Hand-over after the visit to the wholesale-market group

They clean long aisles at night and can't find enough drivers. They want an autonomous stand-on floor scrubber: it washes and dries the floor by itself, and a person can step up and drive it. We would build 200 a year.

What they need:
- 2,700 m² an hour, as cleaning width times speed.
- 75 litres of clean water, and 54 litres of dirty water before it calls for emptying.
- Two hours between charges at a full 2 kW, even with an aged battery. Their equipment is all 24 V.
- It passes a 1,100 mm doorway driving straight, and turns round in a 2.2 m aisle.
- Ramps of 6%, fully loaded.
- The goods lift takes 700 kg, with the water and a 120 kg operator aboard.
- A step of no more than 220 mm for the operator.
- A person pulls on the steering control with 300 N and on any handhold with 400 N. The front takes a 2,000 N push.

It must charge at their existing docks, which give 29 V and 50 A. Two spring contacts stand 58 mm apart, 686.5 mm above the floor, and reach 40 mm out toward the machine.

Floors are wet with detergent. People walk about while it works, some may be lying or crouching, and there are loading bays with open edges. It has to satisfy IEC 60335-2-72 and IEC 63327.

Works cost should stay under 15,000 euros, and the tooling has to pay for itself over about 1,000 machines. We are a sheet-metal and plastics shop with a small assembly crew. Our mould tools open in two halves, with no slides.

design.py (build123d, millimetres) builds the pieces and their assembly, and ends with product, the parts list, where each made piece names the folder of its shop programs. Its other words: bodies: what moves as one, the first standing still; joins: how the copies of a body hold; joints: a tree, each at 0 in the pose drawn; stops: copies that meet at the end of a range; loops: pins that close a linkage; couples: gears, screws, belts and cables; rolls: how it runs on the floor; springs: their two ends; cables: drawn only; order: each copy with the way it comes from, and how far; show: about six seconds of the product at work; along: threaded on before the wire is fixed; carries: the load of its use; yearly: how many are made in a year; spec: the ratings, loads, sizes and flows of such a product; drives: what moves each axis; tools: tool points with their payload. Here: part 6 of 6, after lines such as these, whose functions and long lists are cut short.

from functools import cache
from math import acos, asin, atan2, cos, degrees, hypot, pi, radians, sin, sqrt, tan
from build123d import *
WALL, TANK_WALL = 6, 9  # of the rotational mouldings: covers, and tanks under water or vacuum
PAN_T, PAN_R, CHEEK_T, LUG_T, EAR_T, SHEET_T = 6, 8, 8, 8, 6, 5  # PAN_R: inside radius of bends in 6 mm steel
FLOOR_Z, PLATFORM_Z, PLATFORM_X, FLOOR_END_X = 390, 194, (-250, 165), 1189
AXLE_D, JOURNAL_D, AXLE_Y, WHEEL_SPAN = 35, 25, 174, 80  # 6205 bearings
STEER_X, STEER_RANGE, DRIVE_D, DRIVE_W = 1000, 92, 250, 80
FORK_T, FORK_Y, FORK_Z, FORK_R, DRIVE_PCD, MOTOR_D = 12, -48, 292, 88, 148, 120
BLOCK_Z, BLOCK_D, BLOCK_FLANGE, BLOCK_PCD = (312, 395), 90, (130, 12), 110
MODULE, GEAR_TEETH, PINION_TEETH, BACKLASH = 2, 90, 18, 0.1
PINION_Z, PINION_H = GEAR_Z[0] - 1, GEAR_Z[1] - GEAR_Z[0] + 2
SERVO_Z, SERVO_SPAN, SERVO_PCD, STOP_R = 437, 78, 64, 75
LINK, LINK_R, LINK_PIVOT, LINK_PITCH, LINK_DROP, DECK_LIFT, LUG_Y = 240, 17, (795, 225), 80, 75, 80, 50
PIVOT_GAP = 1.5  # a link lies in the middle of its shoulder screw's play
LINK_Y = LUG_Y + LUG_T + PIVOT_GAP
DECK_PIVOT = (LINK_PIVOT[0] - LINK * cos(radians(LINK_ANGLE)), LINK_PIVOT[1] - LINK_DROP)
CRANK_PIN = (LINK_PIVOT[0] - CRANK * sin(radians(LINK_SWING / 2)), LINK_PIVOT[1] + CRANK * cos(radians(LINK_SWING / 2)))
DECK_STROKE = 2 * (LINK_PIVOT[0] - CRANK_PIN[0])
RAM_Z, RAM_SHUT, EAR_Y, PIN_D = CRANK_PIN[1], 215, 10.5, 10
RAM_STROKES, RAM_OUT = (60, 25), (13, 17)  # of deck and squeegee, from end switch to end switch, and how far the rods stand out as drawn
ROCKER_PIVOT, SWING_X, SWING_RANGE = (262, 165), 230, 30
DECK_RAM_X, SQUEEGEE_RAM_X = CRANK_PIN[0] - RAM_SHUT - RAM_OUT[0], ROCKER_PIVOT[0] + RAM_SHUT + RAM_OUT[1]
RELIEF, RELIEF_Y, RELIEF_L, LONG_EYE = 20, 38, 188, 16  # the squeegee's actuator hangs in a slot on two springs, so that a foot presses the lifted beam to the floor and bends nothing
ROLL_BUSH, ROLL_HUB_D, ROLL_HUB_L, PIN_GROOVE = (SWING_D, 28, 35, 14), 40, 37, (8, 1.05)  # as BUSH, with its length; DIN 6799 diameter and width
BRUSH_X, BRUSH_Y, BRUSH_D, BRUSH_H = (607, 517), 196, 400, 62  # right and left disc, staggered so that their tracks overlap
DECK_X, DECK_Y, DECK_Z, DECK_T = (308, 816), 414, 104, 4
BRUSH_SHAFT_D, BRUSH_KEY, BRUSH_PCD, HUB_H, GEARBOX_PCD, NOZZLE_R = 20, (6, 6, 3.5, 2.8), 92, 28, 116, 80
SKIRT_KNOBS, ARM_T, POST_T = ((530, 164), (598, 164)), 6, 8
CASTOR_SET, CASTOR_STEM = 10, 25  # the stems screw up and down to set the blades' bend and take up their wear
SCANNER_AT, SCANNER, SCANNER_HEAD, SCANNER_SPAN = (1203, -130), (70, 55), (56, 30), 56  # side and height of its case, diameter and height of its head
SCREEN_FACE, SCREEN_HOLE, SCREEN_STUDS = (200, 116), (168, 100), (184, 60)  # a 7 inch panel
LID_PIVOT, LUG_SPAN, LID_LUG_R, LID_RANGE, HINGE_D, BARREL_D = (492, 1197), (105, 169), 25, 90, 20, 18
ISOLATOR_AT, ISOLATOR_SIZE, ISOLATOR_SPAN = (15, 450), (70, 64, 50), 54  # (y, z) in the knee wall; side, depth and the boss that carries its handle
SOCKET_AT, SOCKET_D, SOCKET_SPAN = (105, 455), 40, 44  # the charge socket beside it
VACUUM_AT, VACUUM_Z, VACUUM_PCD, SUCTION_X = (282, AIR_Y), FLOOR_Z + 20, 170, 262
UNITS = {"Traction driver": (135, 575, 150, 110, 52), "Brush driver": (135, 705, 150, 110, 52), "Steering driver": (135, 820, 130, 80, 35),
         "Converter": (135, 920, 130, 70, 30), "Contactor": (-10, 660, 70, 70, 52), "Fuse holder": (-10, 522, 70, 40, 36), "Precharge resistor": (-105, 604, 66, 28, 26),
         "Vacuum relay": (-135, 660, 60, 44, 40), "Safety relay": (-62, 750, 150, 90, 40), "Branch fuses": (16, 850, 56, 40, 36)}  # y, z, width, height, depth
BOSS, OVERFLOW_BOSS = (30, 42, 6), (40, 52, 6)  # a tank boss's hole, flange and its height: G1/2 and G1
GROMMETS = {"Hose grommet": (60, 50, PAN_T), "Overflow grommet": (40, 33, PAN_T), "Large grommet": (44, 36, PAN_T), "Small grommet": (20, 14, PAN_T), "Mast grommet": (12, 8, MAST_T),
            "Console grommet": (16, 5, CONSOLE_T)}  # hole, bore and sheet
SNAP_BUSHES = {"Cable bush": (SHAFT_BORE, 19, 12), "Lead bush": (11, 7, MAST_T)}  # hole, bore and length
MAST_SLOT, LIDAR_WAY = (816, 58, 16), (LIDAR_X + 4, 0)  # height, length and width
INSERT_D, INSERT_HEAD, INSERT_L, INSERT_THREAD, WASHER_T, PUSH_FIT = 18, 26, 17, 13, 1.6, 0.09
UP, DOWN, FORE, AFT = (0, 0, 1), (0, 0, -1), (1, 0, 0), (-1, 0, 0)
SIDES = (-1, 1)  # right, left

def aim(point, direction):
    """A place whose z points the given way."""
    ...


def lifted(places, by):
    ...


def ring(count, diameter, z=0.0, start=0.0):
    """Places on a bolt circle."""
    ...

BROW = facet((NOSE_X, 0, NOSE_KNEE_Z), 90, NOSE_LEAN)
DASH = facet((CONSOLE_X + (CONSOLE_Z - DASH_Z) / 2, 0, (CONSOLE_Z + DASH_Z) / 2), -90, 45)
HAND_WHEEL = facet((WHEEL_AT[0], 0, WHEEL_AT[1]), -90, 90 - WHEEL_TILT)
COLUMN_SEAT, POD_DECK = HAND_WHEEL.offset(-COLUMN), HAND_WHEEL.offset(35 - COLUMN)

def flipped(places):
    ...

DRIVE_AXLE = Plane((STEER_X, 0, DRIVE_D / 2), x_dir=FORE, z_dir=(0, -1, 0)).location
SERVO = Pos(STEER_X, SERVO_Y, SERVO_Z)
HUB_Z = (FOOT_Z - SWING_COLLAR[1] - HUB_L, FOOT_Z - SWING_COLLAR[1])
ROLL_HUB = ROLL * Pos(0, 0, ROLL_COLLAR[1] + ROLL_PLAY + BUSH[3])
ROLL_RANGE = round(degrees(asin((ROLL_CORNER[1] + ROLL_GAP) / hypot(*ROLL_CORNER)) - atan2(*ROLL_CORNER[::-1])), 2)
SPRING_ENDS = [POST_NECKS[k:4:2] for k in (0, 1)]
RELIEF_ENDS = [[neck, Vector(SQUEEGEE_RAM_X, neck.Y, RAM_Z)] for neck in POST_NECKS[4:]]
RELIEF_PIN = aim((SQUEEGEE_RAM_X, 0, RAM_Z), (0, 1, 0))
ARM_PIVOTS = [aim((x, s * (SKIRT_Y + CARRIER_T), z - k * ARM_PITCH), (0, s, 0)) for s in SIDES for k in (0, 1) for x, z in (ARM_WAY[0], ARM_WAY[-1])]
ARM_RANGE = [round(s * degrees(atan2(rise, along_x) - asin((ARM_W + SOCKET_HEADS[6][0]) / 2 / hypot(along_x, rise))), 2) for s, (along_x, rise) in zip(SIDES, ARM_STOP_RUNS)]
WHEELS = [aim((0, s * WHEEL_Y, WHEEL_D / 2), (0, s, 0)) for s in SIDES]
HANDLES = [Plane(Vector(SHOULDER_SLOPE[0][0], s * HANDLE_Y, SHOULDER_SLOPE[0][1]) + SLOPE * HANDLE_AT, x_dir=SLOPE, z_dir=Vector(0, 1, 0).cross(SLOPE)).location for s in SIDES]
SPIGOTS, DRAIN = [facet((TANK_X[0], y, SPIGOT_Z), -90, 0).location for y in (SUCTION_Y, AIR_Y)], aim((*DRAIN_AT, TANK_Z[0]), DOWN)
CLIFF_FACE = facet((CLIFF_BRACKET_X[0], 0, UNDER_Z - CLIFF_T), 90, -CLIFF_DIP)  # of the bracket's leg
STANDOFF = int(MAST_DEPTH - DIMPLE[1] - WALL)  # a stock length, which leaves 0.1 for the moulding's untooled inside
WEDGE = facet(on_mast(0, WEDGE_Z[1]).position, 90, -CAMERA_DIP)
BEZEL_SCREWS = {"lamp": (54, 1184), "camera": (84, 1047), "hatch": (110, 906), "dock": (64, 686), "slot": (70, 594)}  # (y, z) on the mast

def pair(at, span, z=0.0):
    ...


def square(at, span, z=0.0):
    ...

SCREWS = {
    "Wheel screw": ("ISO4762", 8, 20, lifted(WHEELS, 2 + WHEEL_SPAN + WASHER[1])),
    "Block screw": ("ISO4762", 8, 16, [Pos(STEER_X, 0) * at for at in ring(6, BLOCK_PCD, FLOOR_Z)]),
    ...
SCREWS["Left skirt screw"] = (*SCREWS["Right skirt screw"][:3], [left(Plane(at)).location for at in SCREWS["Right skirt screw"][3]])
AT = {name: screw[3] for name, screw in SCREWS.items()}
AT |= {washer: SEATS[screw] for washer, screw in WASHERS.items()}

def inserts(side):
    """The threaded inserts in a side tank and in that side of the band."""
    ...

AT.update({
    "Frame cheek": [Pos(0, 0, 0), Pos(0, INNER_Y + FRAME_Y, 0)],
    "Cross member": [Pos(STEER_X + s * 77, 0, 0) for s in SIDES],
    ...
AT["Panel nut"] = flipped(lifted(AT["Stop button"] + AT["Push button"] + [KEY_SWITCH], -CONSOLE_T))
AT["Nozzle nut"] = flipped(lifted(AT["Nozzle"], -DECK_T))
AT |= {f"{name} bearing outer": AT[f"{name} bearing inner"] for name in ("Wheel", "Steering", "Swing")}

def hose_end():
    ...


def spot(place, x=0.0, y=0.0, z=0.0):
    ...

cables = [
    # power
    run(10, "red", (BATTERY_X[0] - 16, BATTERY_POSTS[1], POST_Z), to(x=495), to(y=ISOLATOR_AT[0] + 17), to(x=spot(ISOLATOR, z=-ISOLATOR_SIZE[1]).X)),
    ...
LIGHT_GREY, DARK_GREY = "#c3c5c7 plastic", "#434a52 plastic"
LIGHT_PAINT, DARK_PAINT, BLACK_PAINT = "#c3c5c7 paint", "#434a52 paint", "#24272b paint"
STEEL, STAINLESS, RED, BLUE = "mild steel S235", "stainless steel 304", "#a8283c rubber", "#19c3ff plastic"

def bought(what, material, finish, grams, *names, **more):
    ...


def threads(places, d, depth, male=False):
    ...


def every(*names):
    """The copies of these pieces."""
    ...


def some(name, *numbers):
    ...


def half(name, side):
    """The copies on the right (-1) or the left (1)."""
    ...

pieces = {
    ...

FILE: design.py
    **bought("circlip DIN 471 35x1.5", "spring steel", "blackened steel", 4, "Gear circlip", flexible=True),
    **bought("washer ISO 7093 M6", STAINLESS, STAINLESS, 3, "Pinion washer"),
    **bought("shoulder screw ISO 7379 12x10 M10", STAINLESS, STAINLESS, 34, "Pivot screw", threads=threads([Pos()], 10, 16, True)),
    **bought("shoulder screw ISO 7379 10x25 M8", STAINLESS, STAINLESS, 30, "Roller screw", threads=threads([Pos()], 8, 12.8, True)),
    **bought("shoulder screw ISO 7379 8x8 M6", STAINLESS, STAINLESS, 11, "Arm screw", threads=threads([Pos()], 6, 9.6, True)),
    **bought("flanged polymer bush 8x10x7", "acetal (POM)", "#d8d2b0 plastic", 0.5, "Arm bush"),
    **bought("flanged polymer bush 12x14x9", "acetal (POM)", "#d8d2b0 plastic", 1, "Pivot bush"),
    **bought("flanged polymer bush 25x28x15", "acetal (POM)", "#d8d2b0 plastic", 3, "Roll bush"),
    **bought("spin-weld boss, closed end, with moulded-in brass thread M8", "HDPE", DARK_GREY, 9, "Insert", threads=threads([Pos()], 8, INSERT_THREAD)),
    **bought("extension spring 3.2 x 24, two loops, free length 125, 4 N/mm", "stainless spring steel 301", STAINLESS, 120, "Relief spring"),
    **bought("extension spring 3.2 x 24, coned ends with two small loops, free length 130, 3.5 N/mm", "stainless spring steel 301", STAINLESS, 140, "Centring spring"),
    **bought("cable clamp for 18 mm, two halves", "PP", "black plastic", 16, "Cable clamp"),
    **bought("star knob with stud M8x15", "PA6", "black plastic", 28, "Star knob", threads=threads([Pos()], 8, 15, True)),
    **bought(f"spacer M6 female-female, {STANDOFF} long", STAINLESS, STAINLESS, 29, "Nose standoff", threads=threads([Rot(180, 0, 0), Pos(0, 0, STANDOFF)], 6, 12)),
    **bought("geared wheel motor 24 V 750 W, 30:1, spring brake, encoder, tyre 250 x 80", "steel", BLACK_PAINT, 16000, "Wheel drive", threads=threads(ring(6, DRIVE_PCD, -FORK_Y), 8, 18)),
    **bought("geared wheel motor 24 V 750 W, 30:1, spring brake, encoder, tyre 250 x 80", "rubber", "#3a3e40 rubber", 6000, "Drive wheel"),
    **bought("servo gearmotor 24 V 150 W, 1500 rpm, planetary 16:1, absolute encoder", "steel", BLACK_PAINT, 4000, "Servo", threads=threads(flipped(ring(4, SERVO_PCD, 0, 45)), 6, 14)),
    **bought("servo gearmotor 24 V 150 W, 1500 rpm, planetary 16:1, absolute encoder", "steel", "steel", 100, "Servo shaft", threads=threads([aim((0, 0, PINION_Z + 0.3 - SERVO_Z), DOWN)], 6, 14)),
    **bought("right-angle geared motor 24 V 500 W, 15:1, 200 rpm, Hall sensors", "aluminium", BLACK_PAINT, 9000, "Brush gearmotor", threads=threads(flipped(ring(4, GEARBOX_PCD, 0, 45)), 8, 13)),
    **bought("right-angle geared motor 24 V 500 W, 15:1, 200 rpm, Hall sensors", "aluminium", "aluminium", 150, "Motor end shield"),
    **bought("right-angle geared motor 24 V 500 W, 15:1, 200 rpm, Hall sensors", "steel", "steel", 250, "Brush shaft", threads=threads([aim((0, 0, BRUSH_H + 0.3 - DECK_Z), DOWN)], 8, 19)),
    **bought("disc brush 400 mm for a magnetic hub, polypropylene bristles", "PP", "#2b2d30 plastic", 2250, "Brush"),
    **bought("disc brush 400 mm for a magnetic hub, polypropylene bristles", "stainless steel 430", STAINLESS, 170, "Brush ring"),
    **bought("linear actuator 24 V 60 W, 1100 N, stroke 60, self-locking, end switches", "aluminium", BLACK_PAINT, 1200, "Actuator case"),
    **bought("linear actuator 24 V 60 W, 1100 N, stroke 60, self-locking, end switches", "steel", "chrome", 250, "Actuator rod"),
    **bought("linear actuator 24 V 60 W, 1100 N, stroke 25, self-locking, end switches", "aluminium", BLACK_PAINT, 1200, "Short actuator case"),
    **bought("linear actuator 24 V 60 W, 1100 N, stroke 25, self-locking, end switches", "steel", "chrome", 250, "Short actuator rod"),
    **bought("castor 40 mm with stem M8x25", STAINLESS, STAINLESS, 90, "Castor fork", threads=threads([Pos(0, 0, CASTOR_STEM)], 8, CASTOR_STEM, True)),
    **bought("castor 40 mm with stem M8x25", "TPU", "grey plastic", 28, "Castor wheel"),
    **bought("steering encoder unit 5 V, with bearings and drag brake", "aluminium", BLACK_PAINT, 650, "Steering sensor"),
    **bought("steering encoder unit 5 V, with bearings and drag brake", "steel", "steel", 220, "Sensor shaft", threads=threads([aim((0, 0, 56.3), DOWN)], 8, 19)),
    **bought("forklift steering wheel 320 mm with spinner knob, foam on steel", "TPU", "#25282b plastic", 1300, "Hand wheel"),
    **bought("torque hinge 7 N m, stepped, knurled ends", "steel", "blackened steel", 45, "Hinge barrel"),
    **bought("torque hinge 7 N m, stepped, knurled ends", "steel", "blackened steel", 150, "Hinge shaft", threads=threads([Pos(0, 0, LUG_SPAN[1] - LUG_SPAN[0] + 1)], 8, 16)),
    **bought("drain hose 38 mm", "rubber EPDM", "#1f2328 rubber", 700, "Drain hose", flexible=True),
    **bought("vacuum hose 38 mm", "rubber EPDM", "black rubber", 300, "Air hose", flexible=True),
    **bought("drain hose cap 38 mm with pinch neck", "rubber EPDM", "#2b3036 rubber", 120, "Drain cap"),
    **bought("spring hose clip 46 mm, weld-on", "HDPE", "black plastic", 6, "Hose clip"),
    **bought("push-on edge seal with a hollow 20 mm bulb of EPDM sponge, 40 N/m at 30%, for an 11 mm rim", "foam", "black rubber", 60, "Lid gasket"),
    **bought("push-on edge seal with a hollow 20 mm bulb of EPDM sponge, 40 N/m at 30%, for an 11 mm rim", "rubber EPDM", "black rubber", 190, "Gasket channel"),
    **bought("worm-drive hose clamp 32 to 50 mm, band 9 mm", STAINLESS, STAINLESS, 20, "Hose clamp"),
    **bought("foam tape 4 x 2, closed-cell EPDM, self-adhesive", "foam", "black rubber", 3, "Drip foam"),
    **bought("drain grommet for a 14 mm hole, with a tail for 10 mm tube", "rubber EPDM", "black rubber", 3, "Drip drain"),
    **bought("hose elbow 35 mm", "rubber EPDM", "black rubber", 50, "Port elbow"),
    **bought("vacuum motor 24 V 600 W, three stages, 16 kPa", "steel", "zinc steel", 3200, "Vacuum motor"),
    **bought("rubber mount 20x20 M6", "rubber NR", "black rubber", 16, "Vacuum mount", threads=threads([Pos()], 6, PAN_T, True) + threads([Pos(0, 0, VACUUM_Z - FLOOR_Z)], 6, 8)),
    **bought("debris basket, mesh 6.4, collar 38 mm", STAINLESS, STAINLESS, 450, "Debris basket"),
    **bought("float shut-off with air screen, 38 mm", "PP", "white plastic", 140, "Float cage"),
    **bought("diaphragm pump 24 V 30 W, 4 L/min", "PP", "black plastic", 700, "Pump"),
    **bought("water strainer with shut-off and screw-on cup, push-in ports for 10 mm tube", "PP", "white plastic", 120, "Strainer"),
    **bought("solenoid valve 24 V 8 W, push-in ports for 10 mm tube", "PA6", "black plastic", 160, "Solenoid valve"),
    **bought("bulkhead elbow M12 for 10 mm tube", "PP", "white plastic", 7, "Nozzle", threads=threads([Pos()], 12, 14, True)),
    **bought("spin-weld tank fitting for 10 mm tube", "HDPE", "white plastic", 6, "Tank outlet"),
    **bought("spin-weld tank fitting for 19 mm hose", "HDPE", "white plastic", 11, "Balance fitting"),
    **bought("spin-weld tank boss G1/2", "HDPE", "white plastic", 9, "Tank boss", threads=threads([Pos(0, 0, BOSS[2])], 21, BOSS[2] + TANK_WALL)),
    **bought("spin-weld tank boss G1", "HDPE", "white plastic", 11, "Overflow boss", threads=threads([Pos(0, 0, OVERFLOW_BOSS[2])], 33, OVERFLOW_BOSS[2] + TANK_WALL)),
    **bought("elbow G1 for 25 mm hose, with sealing ring", "PP", "white plastic", 28, "Overflow elbow", threads=threads([Pos()], 33, 14, True)),
    **bought("ball valve G1/2 with hose coupling and sealing ring", "brass", "brass", 260, "Fill valve", threads=threads([Pos()], 21, 14, True)),
    **bought("screw plug G1/2 with sealing ring", "PP", "black plastic", 8, "Drain plug", threads=threads([Pos()], 21, 14, True)),
    **bought("vented filler bung for a 44 mm hole", "rubber EPDM", "black rubber", 50, "Filler cap"),
    **bought("reed level switch 24 V, G1/2, with sealing ring", "PP", "white plastic", 20, "Level switch", threads=threads([Pos()], 21, 14, True)),
    **bought("battery pack LiFePO4 24 V 240 Ah with protection board, thermistor, terminal boots and two fused, switched charge ports", "steel", "#2d4f8a paint", 55000, "Battery"),
    **bought("foam tape 30 x 6, closed-cell EPDM, self-adhesive", "foam", "black rubber", 6, "Battery pad"),
    **bought("rubber buffer 24 x 10, self-adhesive", "rubber EPDM", "black rubber", 5, "Tank pad"),
    **bought("battery isolator switch 48 V 300 A, sealed, for a panel", "PA6", "red plastic", 300, "Isolator", threads=threads(square(Pos(), ISOLATOR_SPAN), 5, 10)),
    **bought("charge socket 29 V 50 A, two poles, with cap, for a panel", "PA6", "black plastic", 80, "Charge socket", threads=threads(square(Pos(), SOCKET_SPAN), 5, 10)),
    **bought("traction motor controller 24 V 90 A, CAN, safe torque off", "aluminium", BLACK_PAINT, 1200, "Traction driver"),
    **bought("dual motor controller 24 V 2 x 60 A, CAN, safe torque off", "aluminium", BLACK_PAINT, 1200, "Brush driver"),
    **bought("servo drive 24 V 20 A, CAN, safe torque off", "aluminium", "aluminium", 400, "Steering driver"),
    **bought("DC converter 24 V to 12 V, 150 W", "aluminium", "aluminium", 380, "Converter"),
    **bought("main contactor 24 V 200 A, with mirror contact", "PA6", "black plastic", 480, "Contactor"),
    **bought("wirewound resistor 4.7 ohm in an aluminium case, for pulses", "aluminium", "aluminium", 100, "Precharge resistor"),
    **bought("fuse holder 24 V, 150 A main and 10 A control", "PA6", "black plastic", 130, "Fuse holder"),
    **bought("fuse holder 24 V, 30 A, 20 A and 10 A", "PA6", "black plastic", 65, "Branch fuses"),
    **bought("slotted wiring duct 25 x 100 with lid, self-adhesive", "PVC", "grey plastic", 130, "Wiring duct"),
    **bought("power relay 24 V 70 A", "PA6", "black plastic", 70, "Vacuum relay"),
    **bought("programmable safety relay 24 V, two channels, with speed monitor, field switching, and outputs for brake, torque off and two contactors", "PA6", "yellow plastic", 520, "Safety relay"),
    **bought("safety laser scanner 24 V 4 W, two safety outputs, switched fields to 2 m", "PC", "black plastic", 450, "Safety scanner", threads=threads(square(Pos(), SCANNER_SPAN), 4, 9)),
    **bought("optical cliff sensor 24 V 1 W, time of flight to 1 m, fan of 50 degrees, safety output", "PC", "black plastic", 40, "Cliff sensor"),
    **bought("horn 24 V 5 W, 100 dB, sealed", "PA6", "black plastic", 110, "Horn"),
    **bought("navigation computer 12 V 40 W with inertial unit and radio", "aluminium", BLACK_PAINT, 900, "Computer"),
    **bought("3D lidar 12 V 12 W, 32 lines", "aluminium", "aluminium", 300, "Lidar base", threads=threads(flipped([Pos(8, s * 20, 0) for s in SIDES]), 5, 10)),
    **bought("3D lidar 12 V 12 W, 32 lines", "PC", "#15171b plastic", 600, "Top lidar"),
    **bought("3D lidar 12 V 12 W, 32 lines", "aluminium", "aluminium", 100, "Lidar cap"),
    **bought("depth camera 5 V 3 W, USB", "PC", "#1c1e22 plastic", 240, "Depth camera", threads=threads(flipped(pair(Pos(), 45)), 4, 7)),
    **bought("time-of-flight camera 5 V 3 W, USB", "PC", "black plastic", 75, "Low camera", threads=threads(flipped(pair(Pos(), 36)), 4, 7)),
    **bought("planar lidar 5 V 2 W", "PC", "black plastic", 60, "Slot lidar", threads=threads(flipped(pair(Pos(), 30)), 3, 7)),
    **bought("ultrasonic sensor M18x1, 12 V 1 W", "PC", "#3a3a36 plastic", 20, "Dock sensor", threads=threads([Pos()], 18, 20, True)),
    **bought("lock nut M18x1", "PA6", "black plastic", 2, "Sensor nut", threads=threads([Pos(0, 0, 4)], 18, 4)),
    **bought("LED lamp module, blue, 12 V 2 W, self-adhesive", "PC", "#1238ff plastic", 45, "Lamp"),
    **bought("LED strip, blue, 12 V 2 W, self-adhesive", "silicone", "white plastic", 8, "Right LED strip", "Left LED strip"),
    **bought("LED marker lamp, blue, 24 V 1 W", "PC", BLUE, 40, "Rear light"),
    **bought("safety edge switch 24 V, hollow profile 30 deep, on adhesive rail", "rubber EPDM", "#20252a rubber", 1200, "Safety edge"),
    **bought("rubber fender profile 50 x 10 with two beads, cut to length and punched", "rubber EPDM", "black rubber", 790, "Bumper strip"),
    **bought("safety mat switch 24 V, self-adhesive", "rubber NBR", "black rubber", 900, "Platform mat"),
    **bought("foot pedal sensor 5 V, pressure pad, two channels 0.5 to 4.5 V", "PA6", "black plastic", 300, "Pedal"),
    **bought("touchscreen 7 inch 24 V 5 W, four studs M4", "PC", "black plastic", 520, "Touchscreen", threads=threads(GridLocations(*SCREEN_STUDS, 2, 2), 4, 8, True)),
    **bought("emergency stop button 22 mm, two NC contacts", "PA6", "red plastic", 60, "Stop button", threads=threads([Pos()], 22, 14, True)),
    **bought("push button 22 mm 24 V, sealed", "PA6", "black plastic", 30, "Push button", threads=threads([Pos()], 22, 14, True)),
    **bought("key switch 22 mm 24 V", "PA6", "black plastic", 55, "Key switch", threads=threads([Pos()], 22, 14, True)),
    **bought("panel nut M22x1.5", "PA6", "black plastic", 2, "Panel nut", threads=threads([Pos(0, 0, 4)], 22, 4)),
    **{name: {"bought": f"grommet for a {hole} mm hole", "material": "rubber EPDM", "finish": "black rubber"} for name, (hole, _, _) in GROMMETS.items()},
    "Slot grommet": {"bought": f"oval grommet for a {MAST_SLOT[1]} x {MAST_SLOT[2]} mm slot", "material": "rubber EPDM", "finish": "black rubber"},
    **{name: {"bought": f"ribbed push-in bush for a {hole} mm hole", "material": "PA6", "finish": "black plastic"} for name, (hole, _, _) in SNAP_BUSHES.items()},
}

bodies = {
    "frame": ["Frame pan-1"],
    "fork": every("Fork", "Steering shaft", "Steering spacer", "Steering bearing inner", "Gear key", "Steering gear", "Gear circlip", "Gear stop", "Wheel drive", "Drive screw", "Cable bush", "Cable clamp", "Clamp screw"),
    "drive wheel": every("Drive wheel"),
    "pinion": every("Servo shaft", "Steering pinion", "Pinion washer", "Pinion screw"),
    **{f"{side} wheel": [f"Wheel hub-{k}", f"Tyre-{k}", *some("Wheel bearing outer", 2 * k - 1, 2 * k)] for k, side in ((1, "right"), (2, "left"))},
    "yoke": some("Deck link", 1, 2) + some("Pivot bush", 1, 2, 3, 4) + every("Yoke tube", "Yoke crank") + ["Clevis pin-2", "Pin clip-2"],
    "right link": ["Deck link-3", *some("Pivot bush", 5, 6)],
    "left link": ["Deck link-4", *some("Pivot bush", 7, 8)],
    "deck": every("Deck plate", "Deck lug", "Skirt post", "Brush gearmotor", "Motor end shield", "Gearbox screw", "Nozzle", "Nozzle nut", "Solenoid valve", "Valve screw", "Skirt bracket", "Skirt stop")
    + some("Star knob", 1, 2, 3, 4) + some("Pivot screw", 2, 4, 6, 8) + some("Pivot nut", 2, 4, 6, 8) + some("Arm screw", 1, 3, 5, 7),
    **{name: [f"Skirt arm-{k}", *some("Arm bush", 2 * k - 1, 2 * k)] for k, name in enumerate(("right upper arm", "right lower arm", "left upper arm", "left lower arm"), 1)},
    **{f"{side.lower()} skirt": every(f"{side} carrier", f"{side} skirt", f"{side} strap", f"{side} skirt screw") + some("Arm screw", k, k + 2) for k, side in ((2, "Right"), (6, "Left"))},
    **{f"{side} brush": [f"Brush shaft-{k}", f"Brush hub-{k}", f"Brush-{k}", f"Brush ring-{k}", f"Hub screw-{k}", f"End washer-{k + 3}", *half("Brush lug", 2 * k - 3), *half("Brush magnet", 2 * k - 3)]
       for k, side in ((1, "right"), (2, "left"))},
    "deck actuator": ["Actuator case-1"], "deck rod": ["Actuator rod-1"],
    "relief pin": ["Relief pin-1", *some("Pin clip", 4, 5)], "squeegee actuator": ["Short actuator case-1"], "squeegee rod": ["Short actuator rod-1"],
    "rocker": every("Rocker shaft", "Rocker plate", "Rocker foot", "Swing pin", "Swing bearing inner", "Swing spacer", "Swing stop", "Swing screw", "Centring spring")
    + ["End washer-3", "Clevis pin-3", "Pin clip-3"] + some("Pivot screw", 9, 10) + some("Spring post", 1, 2),
    "squeegee arm": every("Squeegee arm", "Swing hub", "Swing bearing outer", "Arm gusset", "Hose guide", "Roll pin", "Roll screw") + ["End washer-6", "Hose grommet-2"] + some("Spring post", 3, 4),
    "squeegee": every("Arm plate", "Beam top", "Front wall", "Rear wall", "Suction port", "Port elbow", "Front blade", "Rear blade", "End plug", "Front strap", "Rear strap",
                      "Front blade screw", "Rear blade screw", "Roller screw", "Castor fork", "Castor nut", "Roll hub", "Roll bush") + some("Star knob", 5, 6) + ["Hose clamp-4"],
    **{f"roller {k}": [f"End roller-{k}"] for k in (1, 2)},
    **{f"castor {k}": [f"Castor wheel-{k}"] for k in (1, 2, 3)},
    "hand wheel": every("Hand wheel", "Sensor shaft", "Hand wheel screw"),
    "lid": every("Lid", "Lid lug", "Lug screw", "Lug washer", "Hinge shaft") + every("Insert")[-4:],
}


def joined(how, first, others):
    return [[copy, first, how] for copy in others]


def paired(how, these, those):
    return [[a, b, how] for a, b in zip(these, those)]


def twice(copies):
    return [copy for copy in copies for _ in range(2)]


INSERTS, count = {}, 0  # the inserts' copies, by the moulding that they sit in

for host, places in (("Right tank-1", inserts(-1)[0]), ("Left tank-1", inserts(1)[0]), ("Front band-1", inserts(-1)[1] + inserts(1)[1]), ("Recovery tank-1", AT["Seat screw"]), ("Lid-1", AT["Lug screw"])):
    INSERTS[host], count = every("Insert")[count:count + len(places)], count + len(places)

HOSE_ENDS = ["Air hose-1", "Air hose-1", "Drain hose-1", "Port elbow-1"]
joins = [
    # MIG fillet welds; the two stainless pins with 309L wire
    *joined("weld", "Frame pan-1", every("Frame cheek", "Cross member", "Axle bracket", "Link hanger", "Rocker hanger", "Actuator ear", "Mast foot", "Battery stop") + some("Spring post", 5, 6)),
    *paired("weld", every("Stub axle") * 2, every("Frame cheek", "Axle bracket")),
    ["Steering shaft-1", "Fork-1", "weld"],
    *joined("weld", "Yoke tube-1", some("Deck link", 1, 2) + every("Yoke crank")),
    *joined("weld", "Rocker shaft-1", every("Rocker plate")), *joined("weld", "Rocker foot-1", every("Rocker plate", "Swing pin") + some("Spring post", 1, 2)),
    *joined("weld", "Squeegee arm-1", every("Swing hub", "Arm gusset", "Hose guide", "Roll pin") + some("Spring post", 3, 4)), ["Arm gusset-1", "Swing hub-1", "weld"], ["Roll hub-1", "Arm plate-1", "weld"],
    *joined("weld", "Deck plate-1", every("Deck lug", "Skirt post")), *joined("weld", "Tank seat-1", every("Cradle")),
    ["Bumper band-1", "Bumper plate-1", "weld"], *paired("weld", every("Bumper post"), every("Post foot")), *joined("weld", "Door-1", every("Door baffle")),
    *joined("weld", "Mast-1", every("Mast rib", "Crown post")), *joined("weld", "Column bracket-1", every("Console", "Hinge tube", "Pod post")), *paired("weld", every("Handle"), every("Handle foot")),
    # TIG welds in stainless
    *joined("weld", "Beam top-1", every("Front wall", "Rear wall", "Suction port")),
    # Spin and hot-plate welds in polyethylene
    *joined("weld", "Recovery tank-1", [*every("Tank spigot", "Drain spigot"), "Tank boss-4"]), *joined("weld", "Right tank-1", [*half("Tank boss", -1), "Tank outlet-1", "Balance fitting-1"]),
    *joined("weld", "Left tank-1", [*half("Tank boss", 1), "Balance fitting-2"]), *paired("weld", every("Overflow boss"), every("Right tank", "Left tank")), ["Hose clip-1", "Body-1", "weld"],
    *[join for host, copies in INSERTS.items() for join in joined("weld", host, copies)],
    # Bonded and pressed
    *paired("overmould", every("Tyre"), every("Wheel hub")),
    *paired("press", every("Wheel bearing outer"), twice(every("Wheel hub"))), *joined("press", "Steering block-1", every("Steering bearing outer")),
    *paired("press", every("Pivot bush"), twice(every("Deck link")) + every("Rocker hanger")), *paired("press", every("Arm bush"), twice(every("Skirt arm"))),
    *joined("press", "Swing hub-1", every("Swing bearing outer")), *joined("press", "Roll hub-1", every("Roll bush")),
    *joined("press", "Electrics tray-1", every("Board standoff")), *joined("press", "Console-1", every("Door nut")),
    # The hinges' knurls, drawn plain, bite into their seats
    *joined("press", "Hinge tube-1", every("Hinge barrel")), *paired("press", every("Hinge shaft"), every("Lid lug")),
    # Pushed on or in by hand, and held by their own ribs, collars or rubber
    *paired("press", every("Debris basket", "Float cage"), every("Tank spigot")), ["Gasket channel-1", "Recovery tank-1", "press"], ["Filler cap-1", "Left tank-1", "press"], ["Drain cap-1", "Drain hose-1", "press"],
    *paired("press", every("Cable bush", "Lead bush"), every("Steering shaft", "Steering shaft", "Frame cheek", "Bumper band", "Mast")),
    # Hoses are stretched over their spigots and clamped
    *paired("press", HOSE_ENDS, ["Tank spigot-2", "Vacuum motor-1", "Drain spigot-1", "Suction port-1"]), *paired("clamp", every("Hose clamp"), HOSE_ENDS),
    # Epoxy and magnets
    *joined("glue", "Dock block-1", every("Charge contact")), ["Hatch window-1", "Hatch-1", "glue"], ["Slot visor-1", "Slot liner-1", "glue"], *joined("glue", "Beam top-1", every("End plug")),
    *[join for k, side in ((1, -1), (2, 1)) for join in joined("glue", f"Brush hub-{k}", half("Brush magnet", side)) + joined("magnet", f"Brush ring-{k}", half("Brush magnet", side))],
    # By their own adhesive backs
    ["Safety edge-1", "Bumper band-1", "glue"], *joined("glue", "Frame pan-1", every("Platform mat", "Wiring duct")), ["Lamp-1", "Lamp housing-1", "glue"],
    *paired("glue", every("Right LED strip", "Left LED strip"), every("Right lens", "Left lens")),
    *paired("glue", every("Battery pad"), every("Cradle")), *joined("glue", "Tank seat-1", every("Tank pad")), ["Drip foam-1", "Drip tray-1", "glue"],
]


def hinge(name, on, moves, at, axis, **more):
    return {"name": name, "type": "hinge", "on": on, "moves": moves, "at": list(at), "axis": list(axis), **more}


def across(point, y=0.0):
    return point[0], y, point[1]


LEFTWARD, RIGHTWARD = (0, 1, 0), (0, -1, 0)
SKIRT_PINS = {side: [at.position for at in lifted(ARM_PIVOTS[k:k + 4], PIVOT_GAP + ARM_T / 2)] for side, k in (("right", 0), ("left", 4))}
joints = [
    hinge("steering", "frame", "fork", (STEER_X, 0, BLOCK_Z[0]), UP, range=[-STEER_RANGE, STEER_RANGE]),
    hinge("steering pinion", "frame", "pinion", SERVO.position, UP),
    hinge("traction", "fork", "drive wheel", DRIVE_AXLE.position, LEFTWARD),
    *[hinge(f"{side} wheel", "frame", f"{side} wheel", (at * Pos(0, 0, WHEEL_SPAN / 2)).position, LEFTWARD) for side, at in zip(("right", "left"), WHEELS)],
    hinge("yoke", "frame", "yoke", across(LINK_PIVOT), LEFTWARD),
    hinge("deck pivot", "yoke", "deck", across(DECK_PIVOT), LEFTWARD),
    *[hinge(f"{side} link", "frame", f"{side} link", at.position, LEFTWARD) for side, at in zip(("right", "left"), AT["Deck link"][2:])],
    hinge("deck actuator", "frame", "deck actuator", (DECK_RAM_X, 0, RAM_Z), LEFTWARD),
    {"name": "deck lift", "type": "slide", "on": "deck actuator", "moves": "deck rod", "at": [DECK_RAM_X + 150, 0, RAM_Z], "axis": list(FORE), "range": [-RAM_OUT[0], round(DECK_STROKE, 1)]},
    *[hinge(f"{side} brush", "deck", f"{side} brush", at.position, UP) for side, at in zip(("right", "left"), AT["Brush shaft"])],
    *[joint for side, (upper, front, lower, _) in SKIRT_PINS.items() for joint in (
        hinge(f"{side} skirt float", "deck", f"{side} upper arm", upper, LEFTWARD, range=ARM_RANGE, holds_by="load", after={"deck lift": round(DECK_STROKE, 1)}),  # the floor carries the skirt
        hinge(f"{side} lower arm", "deck", f"{side} lower arm", lower, LEFTWARD), hinge(f"{side} skirt", f"{side} upper arm", f"{side} skirt", front, LEFTWARD))],
    hinge("rocker", "frame", "rocker", across(ROCKER_PIVOT), LEFTWARD),
    {"name": "relief", "type": "slide", "on": "frame", "moves": "relief pin", "at": list(RELIEF_PIN.position), "axis": list(FORE), "range": [-RELIEF, 0], "after": {"squeegee lift": RAM_OUT[1]}},
    hinge("squeegee actuator", "relief pin", "squeegee actuator", RELIEF_PIN.position, LEFTWARD),
    {"name": "squeegee lift", "type": "slide", "on": "squeegee actuator", "moves": "squeegee rod", "at": [SQUEEGEE_RAM_X - 150, 0, RAM_Z], "axis": list(FORE), "range": [RAM_OUT[1] - RAM_STROKES[1], RAM_OUT[1]],
     "after": {"relief": 0}},  # the springs hold the relief pin on its stop
    hinge("squeegee swing", "rocker", "squeegee arm", (SWING_X, 0, sum(HUB_Z) / 2), UP, range=[-SWING_RANGE, SWING_RANGE], holds_by="load"),
    hinge("squeegee roll", "squeegee arm", "squeegee", (ROLL_HUB * Pos(0, 0, ROLL_HUB_L / 2)).position, FORE, range=[-ROLL_RANGE, ROLL_RANGE], holds_by="load",
          after={"squeegee lift": RAM_OUT[1]}),  # on a level floor it rolls only when lifted
    *[hinge(f"roller {k + 1}", "squeegee", f"roller {k + 1}", at.position, UP) for k, at in enumerate(AT["End roller"])],
    *[hinge(f"castor {k + 1}", "squeegee", f"castor {k + 1}", at.position, LEFTWARD) for k, at in enumerate(AT["Castor wheel"])],
    hinge("hand wheel", "frame", "hand wheel", COLUMN_SEAT.origin, HAND_WHEEL.z_dir, holds_by=["Steering sensor-1", "Sensor shaft-1"]),
    hinge("lid", "frame", "lid", across(LID_PIVOT), RIGHTWARD, range=[0, LID_RANGE], holds_by=["Hinge barrel-1", "Hinge shaft-1"]),
]


# ---- order of assembly
def put(copies, way=None, travel=None):
    step = {"put": [copies] if isinstance(copies, str) else copies}
    return step | {"from": list(way), "travel": travel} if way else step


def moved(copies, *path):
    return put(copies) | {"path": [list(move) for move in path]}


def inward(name, travel, copies=None, sense=1):
    """Steps that bring copies in along their own z, one step for each direction."""
    ways = {}
    for copy, at in zip(every(name), AT[name]):
        if copies is None or copy in copies:
            ways.setdefault(tuple(round(sense * v, 5) + 0 for v in Plane(at).z_dir), []).append(copy)
    return [put(group, way, travel) for way, group in ways.items()]


def drive(name, copies=None):
    return inward(name, SCREWS[name][2] + 8, copies)


def group(name, *steps):
    return {"group": name, "steps": list(steps)}


def side_tank(name, side):
    k, host = (side + 3) // 2, f"{name}-1"
    return group(name, put(host), *inward("Insert", 20, INSERTS[host]), put(f"Rear light-{k}", (0, side, 0), 20), *drive("Marker screw", half("Marker screw", side)), put(f"Balance fitting-{k}", (0, -side, 0), 20),
                 *inward("Tank boss", 120, half("Tank boss", side)), *inward("Drain plug", 30, half("Drain plug", side)), put(f"Overflow boss-{k}", (0, -side, 0), 20), put(f"Overflow elbow-{k}", (0, -side, 0), 30),
                 *([put("Filler cap-1", UP, 20), put(some("Level switch", 1, 3), RIGHTWARD, 70)] if side > 0 else [put(["Tank outlet-1", "Level switch-4"], LEFTWARD, 70), put("Fill valve-1", RIGHTWARD, 130)]),
                 group(f"handle {k}", put(f"Handle foot-{k}"), *inward("Handle", 20, [f"Handle-{k}"])), put(f"@handle {k}", Plane(HANDLES[0]).z_dir, 30), *drive("Handle screw", half("Handle screw", side)))


def rear_wheel(k, out):
    back = tuple(-v for v in out)
    return [group(f"wheel {k}", put(f"Wheel hub-{k}"), put(f"Tyre-{k}") | {"in_place": "poured"},  # pressed and cured on the hub
                  put([f"Wheel bearing inner-{2 * k - 1}", f"Wheel bearing outer-{2 * k - 1}"], back, 30),
                  put(f"Wheel spacer-{k}", out, 100), put([f"Wheel bearing inner-{2 * k}", f"Wheel bearing outer-{2 * k}"], out, 40)),
            put(f"@wheel {k}", out, 110), put(f"End washer-{k}", out, 30)]


def skirt(side, k, out):
    pins, arms = some("Arm screw", *range(4 * k - 3, 4 * k + 1)), (2 * k - 1, 2 * k)
    return [*[group(f"skirt arm {j}", put(f"Skirt arm-{j}"), *inward("Arm bush", 12, some("Arm bush", 2 * j - 1, 2 * j), -1)) for j in arms],
            group(f"{side} skirt", put(f"{side} carrier-1"), put(f"{side} skirt-1", out, 60), put(f"{side} strap-1", out, 60), *drive(f"{side} skirt screw"),
                  *[put(f"@skirt arm {j}", out, 20) for j in arms], *inward("Arm screw", 25, pins[1::2]),
                  put(f"Skirt bracket-{k}", tuple(-v for v in out), 20), *inward("Arm screw", 25, pins[::2]), *drive("Skirt stop", [f"Skirt stop-{k}"])),
            put(f"@{side} skirt", out, 80)]


BROW_WAY = BROW.z_dir
order = [
    put("Frame pan-1"), put(every("Link hanger", "Actuator ear", "Cross member", "Axle bracket"), DOWN, 200), moved(every("Rocker hanger"), (30, 0, -30), (0, 0, -250)), put(every("Mast foot", "Battery stop"), UP, 30),
    put(some("Spring post", 5, 6), DOWN, 10),
    put("Frame cheek-1", RIGHTWARD, 30), put("Frame cheek-2", LEFTWARD, 30), *inward("Stub axle", 100),
    *inward("Pivot bush", 14, some("Pivot bush", 9, 10), -1), put("Hose grommet-1", UP, 20), *[step for size in ("Overflow", "Large", "Small") for step in inward(f"{size} grommet", 20)], *inward("Lead bush", 10, some("Lead bush", 1, 2)),
    *rear_wheel(1, RIGHTWARD), *rear_wheel(2, LEFTWARD), *drive("Wheel screw"),
    # cliff sensors, horn and bumper
    group("cliff bracket", put("Cliff bracket-1"), put([*some("Cliff sensor", 1, 2), "Horn-1"], CLIFF_FACE.z_dir, 20), *drive("Cliff screw", some("Cliff screw", 1, 2, 3, 4, 9, 10))),
    put("@cliff bracket", DOWN, 150), *drive("Cliff bracket screw"),
    *[group(f"post {k}", put(f"Post foot-{k}"), put(f"Bumper post-{k}", UP, 20)) for k in (1, 2)],
    group("bumper", put("Bumper plate-1"), put("Bumper band-1", DOWN, 20), put("@post 1", UP, 20), put("@post 2", UP, 20), *drive("Foot screw"), *inward("Foot nut", 110),
          put("Bumper strip-1", FORE, 60), *drive("Bumper screw"), put("Lead bush-3", AFT, 10), put("Safety edge-1", FORE, 60), put([*some("Cliff sensor", 3, 4), "Safety scanner-1"], DOWN, 150),
          *drive("Cliff screw", some("Cliff screw", 5, 6, 7, 8)), *drive("Scanner screw")),
    put("@bumper", DOWN, 380), *[moved(half("Post screw", s), (0, -150 * s, 0), (0, 0, -360)) for s in SIDES],
    # steering and traction
    group("steering block", put("Steering block-1"), put(["Steering bearing inner-1", "Steering bearing outer-1"], DOWN, 25), put("Steering spacer-1", UP, 80),
          put(["Steering bearing inner-2", "Steering bearing outer-2"], UP, 25)),
    put("@steering block", DOWN, 360), *drive("Block screw"), *drive("Steering stop"), *inward("Stop nut", 15),
    group("fork", put("Fork-1"), put("Steering shaft-1", UP, 30), *inward("Cable bush", 16), put("Cable clamp-1", DOWN, 20), *drive("Clamp screw"), put(every("Wheel drive", "Drive wheel"), LEFTWARD, 260), *drive("Drive screw")),
    put("@fork", DOWN, 400), put("Gear key-1", FORE, 20),
    group("gear", put("Steering gear-1"), *drive("Gear stop")), put("@gear", UP, 45), put("Gear circlip-1", UP, 20),
    group("servo", put("Servo bracket-1"), put(every("Servo", "Servo shaft"), UP, 50), *drive("Servo screw"), put("Steering pinion-1", DOWN, 40), put("Pinion washer-1", DOWN, 20), *drive("Pinion screw")),
    put("@servo", UP, 50), *drive("Bracket screw"),
    # pump, lifts, deck and squeegee
    put(every("Pump", "Strainer"), DOWN, 150), *drive("Pump screw"),
    put(["Actuator case-1", "Actuator rod-1"], DOWN, 200), put(every("Short actuator case", "Short actuator rod"), DOWN, 200), *inward("Clevis pin", 45, ["Clevis pin-1"]), put("Relief pin-1", RIGHTWARD, 100),
    put(some("Pin clip", 1, 4, 5), DOWN, 30), put(every("Relief spring"), DOWN, 40),
    group("yoke", put("Yoke tube-1"), put("Yoke crank-1", RIGHTWARD, 60), put("Yoke crank-2", LEFTWARD, 60), put("Deck link-1", RIGHTWARD, 20), put("Deck link-2", LEFTWARD, 20),
          *inward("Pivot bush", 14, some("Pivot bush", 1, 2, 3, 4), -1)),
    *[group(f"link {k}", put(f"Deck link-{k}"), *inward("Pivot bush", 14, some("Pivot bush", 2 * k - 1, 2 * k), -1)) for k in (3, 4)],
    group("rocker", put("Rocker shaft-1"), put("Rocker plate-1", RIGHTWARD, 50), put("Rocker plate-2", LEFTWARD, 50), group("foot", put("Rocker foot-1"), put("Swing pin-1", DOWN, 20), put(some("Spring post", 1, 2), DOWN, 10)),
          put("@foot", DOWN, 20), *drive("Swing stop")),
    put("@rocker", DOWN, 260), *inward("Pivot screw", 30, some("Pivot screw", 9, 10)), *inward("Clevis pin", 90, ["Clevis pin-3"]), put("Pin clip-3", FORE, 30),
    *[group(f"hub {k}", put(f"Brush hub-{k}"), put(half("Brush magnet", side), UP, 20), *drive("Brush lug", half("Brush lug", side))) for k, side in ((1, -1), (2, 1))],
    group("deck", put("Deck plate-1"), put(every("Deck lug", "Skirt post"), UP, 20), put(every("Nozzle", "Solenoid valve"), UP, 40), *inward("Nozzle nut", 25), *drive("Valve screw"),
          put("@yoke", FORE, 120), put("@link 3", RIGHTWARD, 30), put("@link 4", LEFTWARD, 30), *inward("Pivot screw", 30, some("Pivot screw", 2, 4, 6, 8)), *inward("Pivot nut", 12, some("Pivot nut", 2, 4, 6, 8)),
          *[put([f"Brush gearmotor-{k}", f"Motor end shield-{k}", f"Brush shaft-{k}"], UP, 160) for k in (1, 2)], *drive("Gearbox screw"),
          put("@hub 1", DOWN, 50), put("@hub 2", DOWN, 50), put(some("End washer", 4, 5), DOWN, 30), *drive("Hub screw")),
    put("@deck", DOWN, 380), *inward("Pivot screw", 30, some("Pivot screw", 1, 3, 5, 7)),
    *[moved(some("Pivot nut", k, k + 4), (0, -14 * s, 0), (45, 0, 0), (0, 0, -320)) for k, s in ((1, -1), (3, 1))], moved("Clevis pin-2", (0, -90, 0), (0, 0, -50), (0, -400, 0)), put("Pin clip-2", DOWN, 30),
    *[put([f"Brush-{k}", f"Brush ring-{k}"], DOWN, 40) for k in (1, 2)],
    group("roll plate", put("Arm plate-1"), put("Roll hub-1", DOWN, 20), *inward("Roll bush", 16, sense=-1)),
    group("arm", put("Squeegee arm-1"), put("Swing hub-1", FORE, 30), put("Roll pin-1", AFT, 50), put([*every("Arm gusset", "Hose guide"), *some("Spring post", 3, 4)], UP, 60), put("Hose grommet-2", FORE, 20),
          put(["Swing bearing inner-1", "Swing bearing outer-1"], DOWN, 20), put("Swing spacer-1", UP, 80), put(["Swing bearing inner-2", "Swing bearing outer-2"], UP, 20),
          put("@roll plate", AFT, 130), put("End washer-6", DOWN, 40), *drive("Roll screw")),
    put("@arm", DOWN, 100), put("End washer-3", DOWN, 20), *drive("Swing screw"), put("Centring spring-1", RIGHTWARD, 40), put("Centring spring-2", LEFTWARD, 40),
    group("beam", put("Beam top-1"), put(every("Front wall", "Rear wall"), DOWN, 20), put("Suction port-1", UP, 80), put(every("End plug"), DOWN, 80), put("Front blade-1", DOWN, 80), put("Rear blade-1", DOWN, 80),
          put("Front strap-1", FORE, 30), put("Rear strap-1", AFT, 30), *drive("Front blade screw"), *drive("Rear blade screw"),
          *[put([f"Castor fork-{k}", f"Castor wheel-{k}"], DOWN, 80) for k in (1, 2, 3)], *inward("Castor nut", 10), put(every("End roller"), UP, 20), *inward("Roller screw", 45),
          group("elbow", put("Port elbow-1"), put("Hose clamp-4", DOWN, 15)), put("@elbow", UP, 20)),
    put("@beam", AFT, 300), *inward("Star knob", 25, some("Star knob", 5, 6)),
    # tanks and band
    side_tank("Right tank", -1), put("@Right tank", RIGHTWARD, 200), side_tank("Left tank", 1), put("@Left tank", LEFTWARD, 200),
    group("band", put("Front band-1"), *inward("Insert", 20, INSERTS["Front band-1"])), put("@band", FORE, 300), *drive("Tank screw"),
    *skirt("Right", 1, RIGHTWARD), *skirt("Left", 2, LEFTWARD), *inward("Star knob", 25, some("Star knob", 1, 2, 3, 4)),
    put("Platform mat-1", UP, 30), put("Pedal-1", UP, 30), *drive("Pedal screw"),
    # battery, body and recovery tank
    group("cradle", put("Tank seat-1"), put(every("Cradle"), DOWN, 20), put(every("Battery pad"), DOWN, 20), put(every("Tank pad"), UP, 20)),
    put(every("Wiring duct"), UP, 800), put("Battery-1", UP, 800), put("@cradle", UP, 800), *inward("Cradle screw", 800),
    *drive("Body peg"), moved("Body-1", (0, 0, 10), (26, 0, 172), (62, 0, 440), (0, 0, 100)), *inward("Body washer", 10), *drive("Body screw"),
    group("recovery tank", put("Recovery tank-1"), *inward("Tank spigot", 40), put("Drain spigot-1", DOWN, 20), put("Tank boss-4", AFT, 20), put("Level switch-2", AFT, 70), *inward("Insert", 20, INSERTS["Recovery tank-1"])),
    put("@recovery tank", UP, 560), *drive("Seat screw"), moved(every("Debris basket", "Float cage"), (50, 0, 0), (0, 0, 320)),
    put("Hose clip-1", RIGHTWARD, 40), put("Drain hose-1") | {"in_place": "threaded"}, put("Hose clamp-3") | {"along": "Drain hose-1"}, put("Drain cap-1", hose_end().z_dir, 30),
    # electrics and console
    group("electrics", put("Electrics tray-1"), *inward("Board standoff", 20, sense=-1), put(every(*UNITS), AFT, 70), *drive("Unit screw"), put("Control board-1", AFT, 60), *drive("Board screw")),
    moved("@electrics", (0, 0, 700)), *drive("Tray screw"),
    put(every("Vacuum mount"), UP, 20), moved("Vacuum motor-1", (0, 0, 30), (-700, 0, 0)), *drive("Vacuum screw"),
    put("Air hose-1") | {"in_place": "threaded"}, put(some("Hose clamp", 1, 2)) | {"along": "Air hose-1"},
    group("drip tray", put("Drip tray-1"), put("Drip foam-1", DOWN, 20), put("Drip drain-1", UP, 30)), put("@drip tray", UP, 80), put(every("Gasket channel", "Lid gasket"), UP, 30),
    put("Console bridge-1", UP, 60), *drive("Bridge screw"),
    group("console", put("Console-1"), put("Column bracket-1", UP, 20), put("Hinge tube-1", LEFTWARD, 210), *inward("Pod post", 20), *inward("Door nut", 10), *inward("Console grommet", 10),
          put(every("Touchscreen", "Key switch"), DASH.z_dir, 45), *inward("Stop button", 45), *inward("Push button", 45), *inward("Panel nut", 45),
          put(every("Isolator", "Charge socket"), FORE, 40), *drive("Isolator screw"),
          *inward("Screen nut", 30), put(every("Steering sensor", "Sensor shaft"), HAND_WHEEL.z_dir, 50), *drive("Column screw")),
    moved("@console", (0, 0, 45), (-500, 0, 0)), *drive("Console screw"), put("Console pod-1", UP, 160), *drive("Pod screw"),
    put("Hand wheel-1", HAND_WHEEL.z_dir, 50), *drive("Hand wheel screw"), group("door", put("Door-1"), put(every("Door baffle"), FORE, 20)), put("@door", AFT, 40), *drive("Door screw"),
    group("lid", put("Lid-1"), *inward("Insert", 20, INSERTS["Lid-1"]), put(every("Lid lug"), UP, 20), *inward("Lug washer", 50), *inward("Lug screw", 70)),
    put("@lid", UP, 180), *[put([f"Hinge barrel-{k}", f"Hinge shaft-{k}"], out, 110) for k, out in ((1, RIGHTWARD), (2, LEFTWARD))],
    # mast and nose
    group("lamp", put("Lamp housing-1"), put("Lamp-1", FORE, 40)),
    group("camera", put("Camera pod-1"), put("Depth camera-1", FORE, 40), *drive("Camera screw")),
    group("hatch", put("Hatch-1"), put("Hatch window-1", FORE, 50)),
    group("dock", put("Dock block-1"), put(every("Charge contact", "Dock sensor"), FORE, 35), put([*every("Contact washer"), "Sensor nut-1"], AFT, 80), *inward("Contact screw", 80)),
    group("slot", put("Slot liner-1"), put("Slot lidar-1", FORE, 80), *drive("Slot lidar screw")),
    group("wedge", put("Camera wedge-1"), put("Low camera-1", WEDGE.z_dir, 20), *drive("Low camera screw")),
    group("mast", put("Mast-1"), put(every("Mast rib"), AFT, 30), put(every("Crown post"), BROW_WAY, 20), *inward("Nose standoff", 15), *drive("Standoff screw"),
          *inward("Mast grommet", 10), *inward("Slot grommet", 10), put("Lead bush-4", DOWN, 10), put("@wedge", BROW_WAY, 20), *drive("Wedge screw"), put("Computer-1", BROW_WAY, 20), *drive("Computer screw"),
          *[put(f"@{name}", FORE, 90) for name in BEZEL_SCREWS], *drive("Bezel screw"), put("Slot visor-1", FORE, 70)),
    put("@mast", FORE, 260), *[moved(half(name, s), (0, 100 * s, 0), (300, 0, 0)) for name in ("Mast washer", "Mast screw") for s in SIDES],
    group("crown", put("Crown-1"), put(every("Lidar base", "Top lidar", "Lidar cap"), UP, 20), *drive("Lidar screw")), put("@crown", UP, 140), *drive("Crown screw"),
    group("nose", put("Nose-1"), *[step for side in ("Right", "Left") for step in (group(f"{side} light", put(f"{side} lens-1"), put(f"{side} LED strip-1", AFT, 30)), put(f"@{side} light", AFT, 100))], *drive("Light screw")),
    put("@nose", FORE, 220), *inward("Nose washer", 10), *drive("Nose screw"),
]

product = {
    "name": "Autonomous stand-on floor scrubber",
    "yearly": 200,
    "pieces": pieces,
    "bodies": bodies,
    "joins": joins,
    "joints": joints,
    "loops": [{"between": ["deck rod", "yoke"], "at": list(across(CRANK_PIN)), "axis": list(LEFTWARD)},
              {"between": ["squeegee rod", "rocker"], "at": [ROCKER_PIVOT[0], 0, RAM_Z], "axis": list(LEFTWARD)},
              *[{"between": [f"{side} link", "deck"], "at": [DECK_PIVOT[0], s * (LINK_Y + LUG_T / 2), DECK_PIVOT[1] + LINK_PITCH], "axis": list(LEFTWARD)} for side, s in (("right", -1), ("left", 1))],
              *[{"between": [f"{side} lower arm", f"{side} skirt"], "at": list(pins[3]), "axis": list(LEFTWARD)} for side, pins in SKIRT_PINS.items()]],
    "couples": [{"follows": "steering pinion", "drive": "steering", "ratio": -GEAR_TEETH / PINION_TEETH, "between": ["Steering pinion-1", "Steering gear-1"]}],
    "stops": [*[{"joint": "steering", "at": s * STEER_RANGE, "between": ["Gear stop-1", f"Steering stop-{k}"]} for k, s in ((1, -1), (2, 1))],
              *[{"joint": "squeegee swing", "at": s * SWING_RANGE, "between": ["Arm gusset-1", f"Swing stop-{k}"]} for k, s in ((1, -1), (2, 1))],
              *[{"joint": f"{side} skirt float", "at": end, "between": [f"Skirt arm-{2 * k - j}", f"Skirt stop-{k}"]} for k, side in enumerate(SKIRT_PINS, 1) for j, end in enumerate(ARM_RANGE)],
              *[{"joint": "relief", "at": end, "between": ["Relief pin-1", "Actuator ear-1"]} for end in (-RELIEF, 0)],
              *[{"joint": "squeegee roll", "at": s * ROLL_RANGE, "between": ["Arm plate-1", "Squeegee arm-1"]} for s in SIDES],
              {"joint": "lid", "at": LID_RANGE, "between": ["Lid lug-1", "Console-1"]}],
    "springs": [*[{"copy": copy, "from": ["rocker", list(a)], "to": ["squeegee arm", list(b)]} for copy, (a, b) in zip(every("Centring spring"), SPRING_ENDS)],
                *[{"copy": copy, "from": ["frame", list(a)], "to": ["relief pin", list(b)]} for copy, (a, b) in zip(every("Relief spring"), RELIEF_ENDS)]],
    "rolls": {"along": list(FORE), "wheels": [["traction", "Drive wheel-1"], ["right wheel", "Tyre-1"], ["left wheel", "Tyre-2"]], "driven_by": "traction"},
    "drives": [{"joint": "traction", "by": ["Wheel drive-1", "Drive wheel-1"], "rated": 70, "peak": 160, "speed": 505, "brake": True},
               {"joint": "steering", "by": ["Servo-1", "Servo shaft-1"], "rated": 60, "peak": 120, "speed": 60},
               *[{"joint": f"{side} brush", "by": [f"Brush gearmotor-{k}", f"Brush shaft-{k}"], "rated": 20, "peak": 45, "speed": 1200} for k, side in ((1, "right"), (2, "left"))],
               # The actuators have no brake: their screws lock themselves
               *[{"joint": f"{what} lift", "by": bodies[f"{what} actuator"] + bodies[f"{what} rod"], "rated": 1100, "peak": 1500, "speed": 10, "brake": True} for what in ("deck", "squeegee")]],
    "cables": cables,
    "order": order,
    "tools": [{"on": "Platform mat-1", "at": [(PLATFORM_X[0] + 38) / 2, 0, PLATFORM_Z + 6], "payload_kg": 120}],  # the operator
    "carries": [{"on": ["Platform mat-1"], "newtons": 1200}],
    "show": [{"move": {"deck lift": round(DECK_STROKE, 1), "squeegee lift": RAM_OUT[1], "relief": 0, **{f"{side} skirt float": ARM_RANGE[1] for side in SKIRT_PINS}}, "seconds": 0.8},
             {"move": {"deck lift": 0, "squeegee lift": 0, "relief": 0, **{f"{side} skirt float": 0 for side in SKIRT_PINS}}, "light": True, "seconds": 0.8},
             {"move": {"traction": 360, "right brush": 1440, "left brush": -1440}, "seconds": 2, "steady": True},
             {"move": {"steering": 60, "hand wheel": 180, "squeegee swing": -25, "right brush": 2160, "left brush": -2160}, "seconds": 1},
             {"move": {"steering": -60, "hand wheel": -180, "squeegee swing": 25, "right brush": 3240, "left brush": -3240}, "seconds": 1.4},
             {"move": {"steering": 0, "hand wheel": 0, "squeegee swing": 0, "lid": 60}, "seconds": 1}],
    "spec": {"grams": 400000, "volts": 24, "watts": 2000,
             "flows": [{"of": "air", "bar": 0.16, "in": list(spot(SPIGOTS[0], z=10)), "out": [*VACUUM_AT, VACUUM_Z + 80], "bore": 15}],
             "loads": [{"on": "Hand wheel-1", "newtons": 300, "way": list(AFT)}, {"on": "Handle-1", "newtons": 400, "way": list(AFT)}, {"on": "Bumper band-1", "newtons": 2000, "way": list(AFT)}]},
}
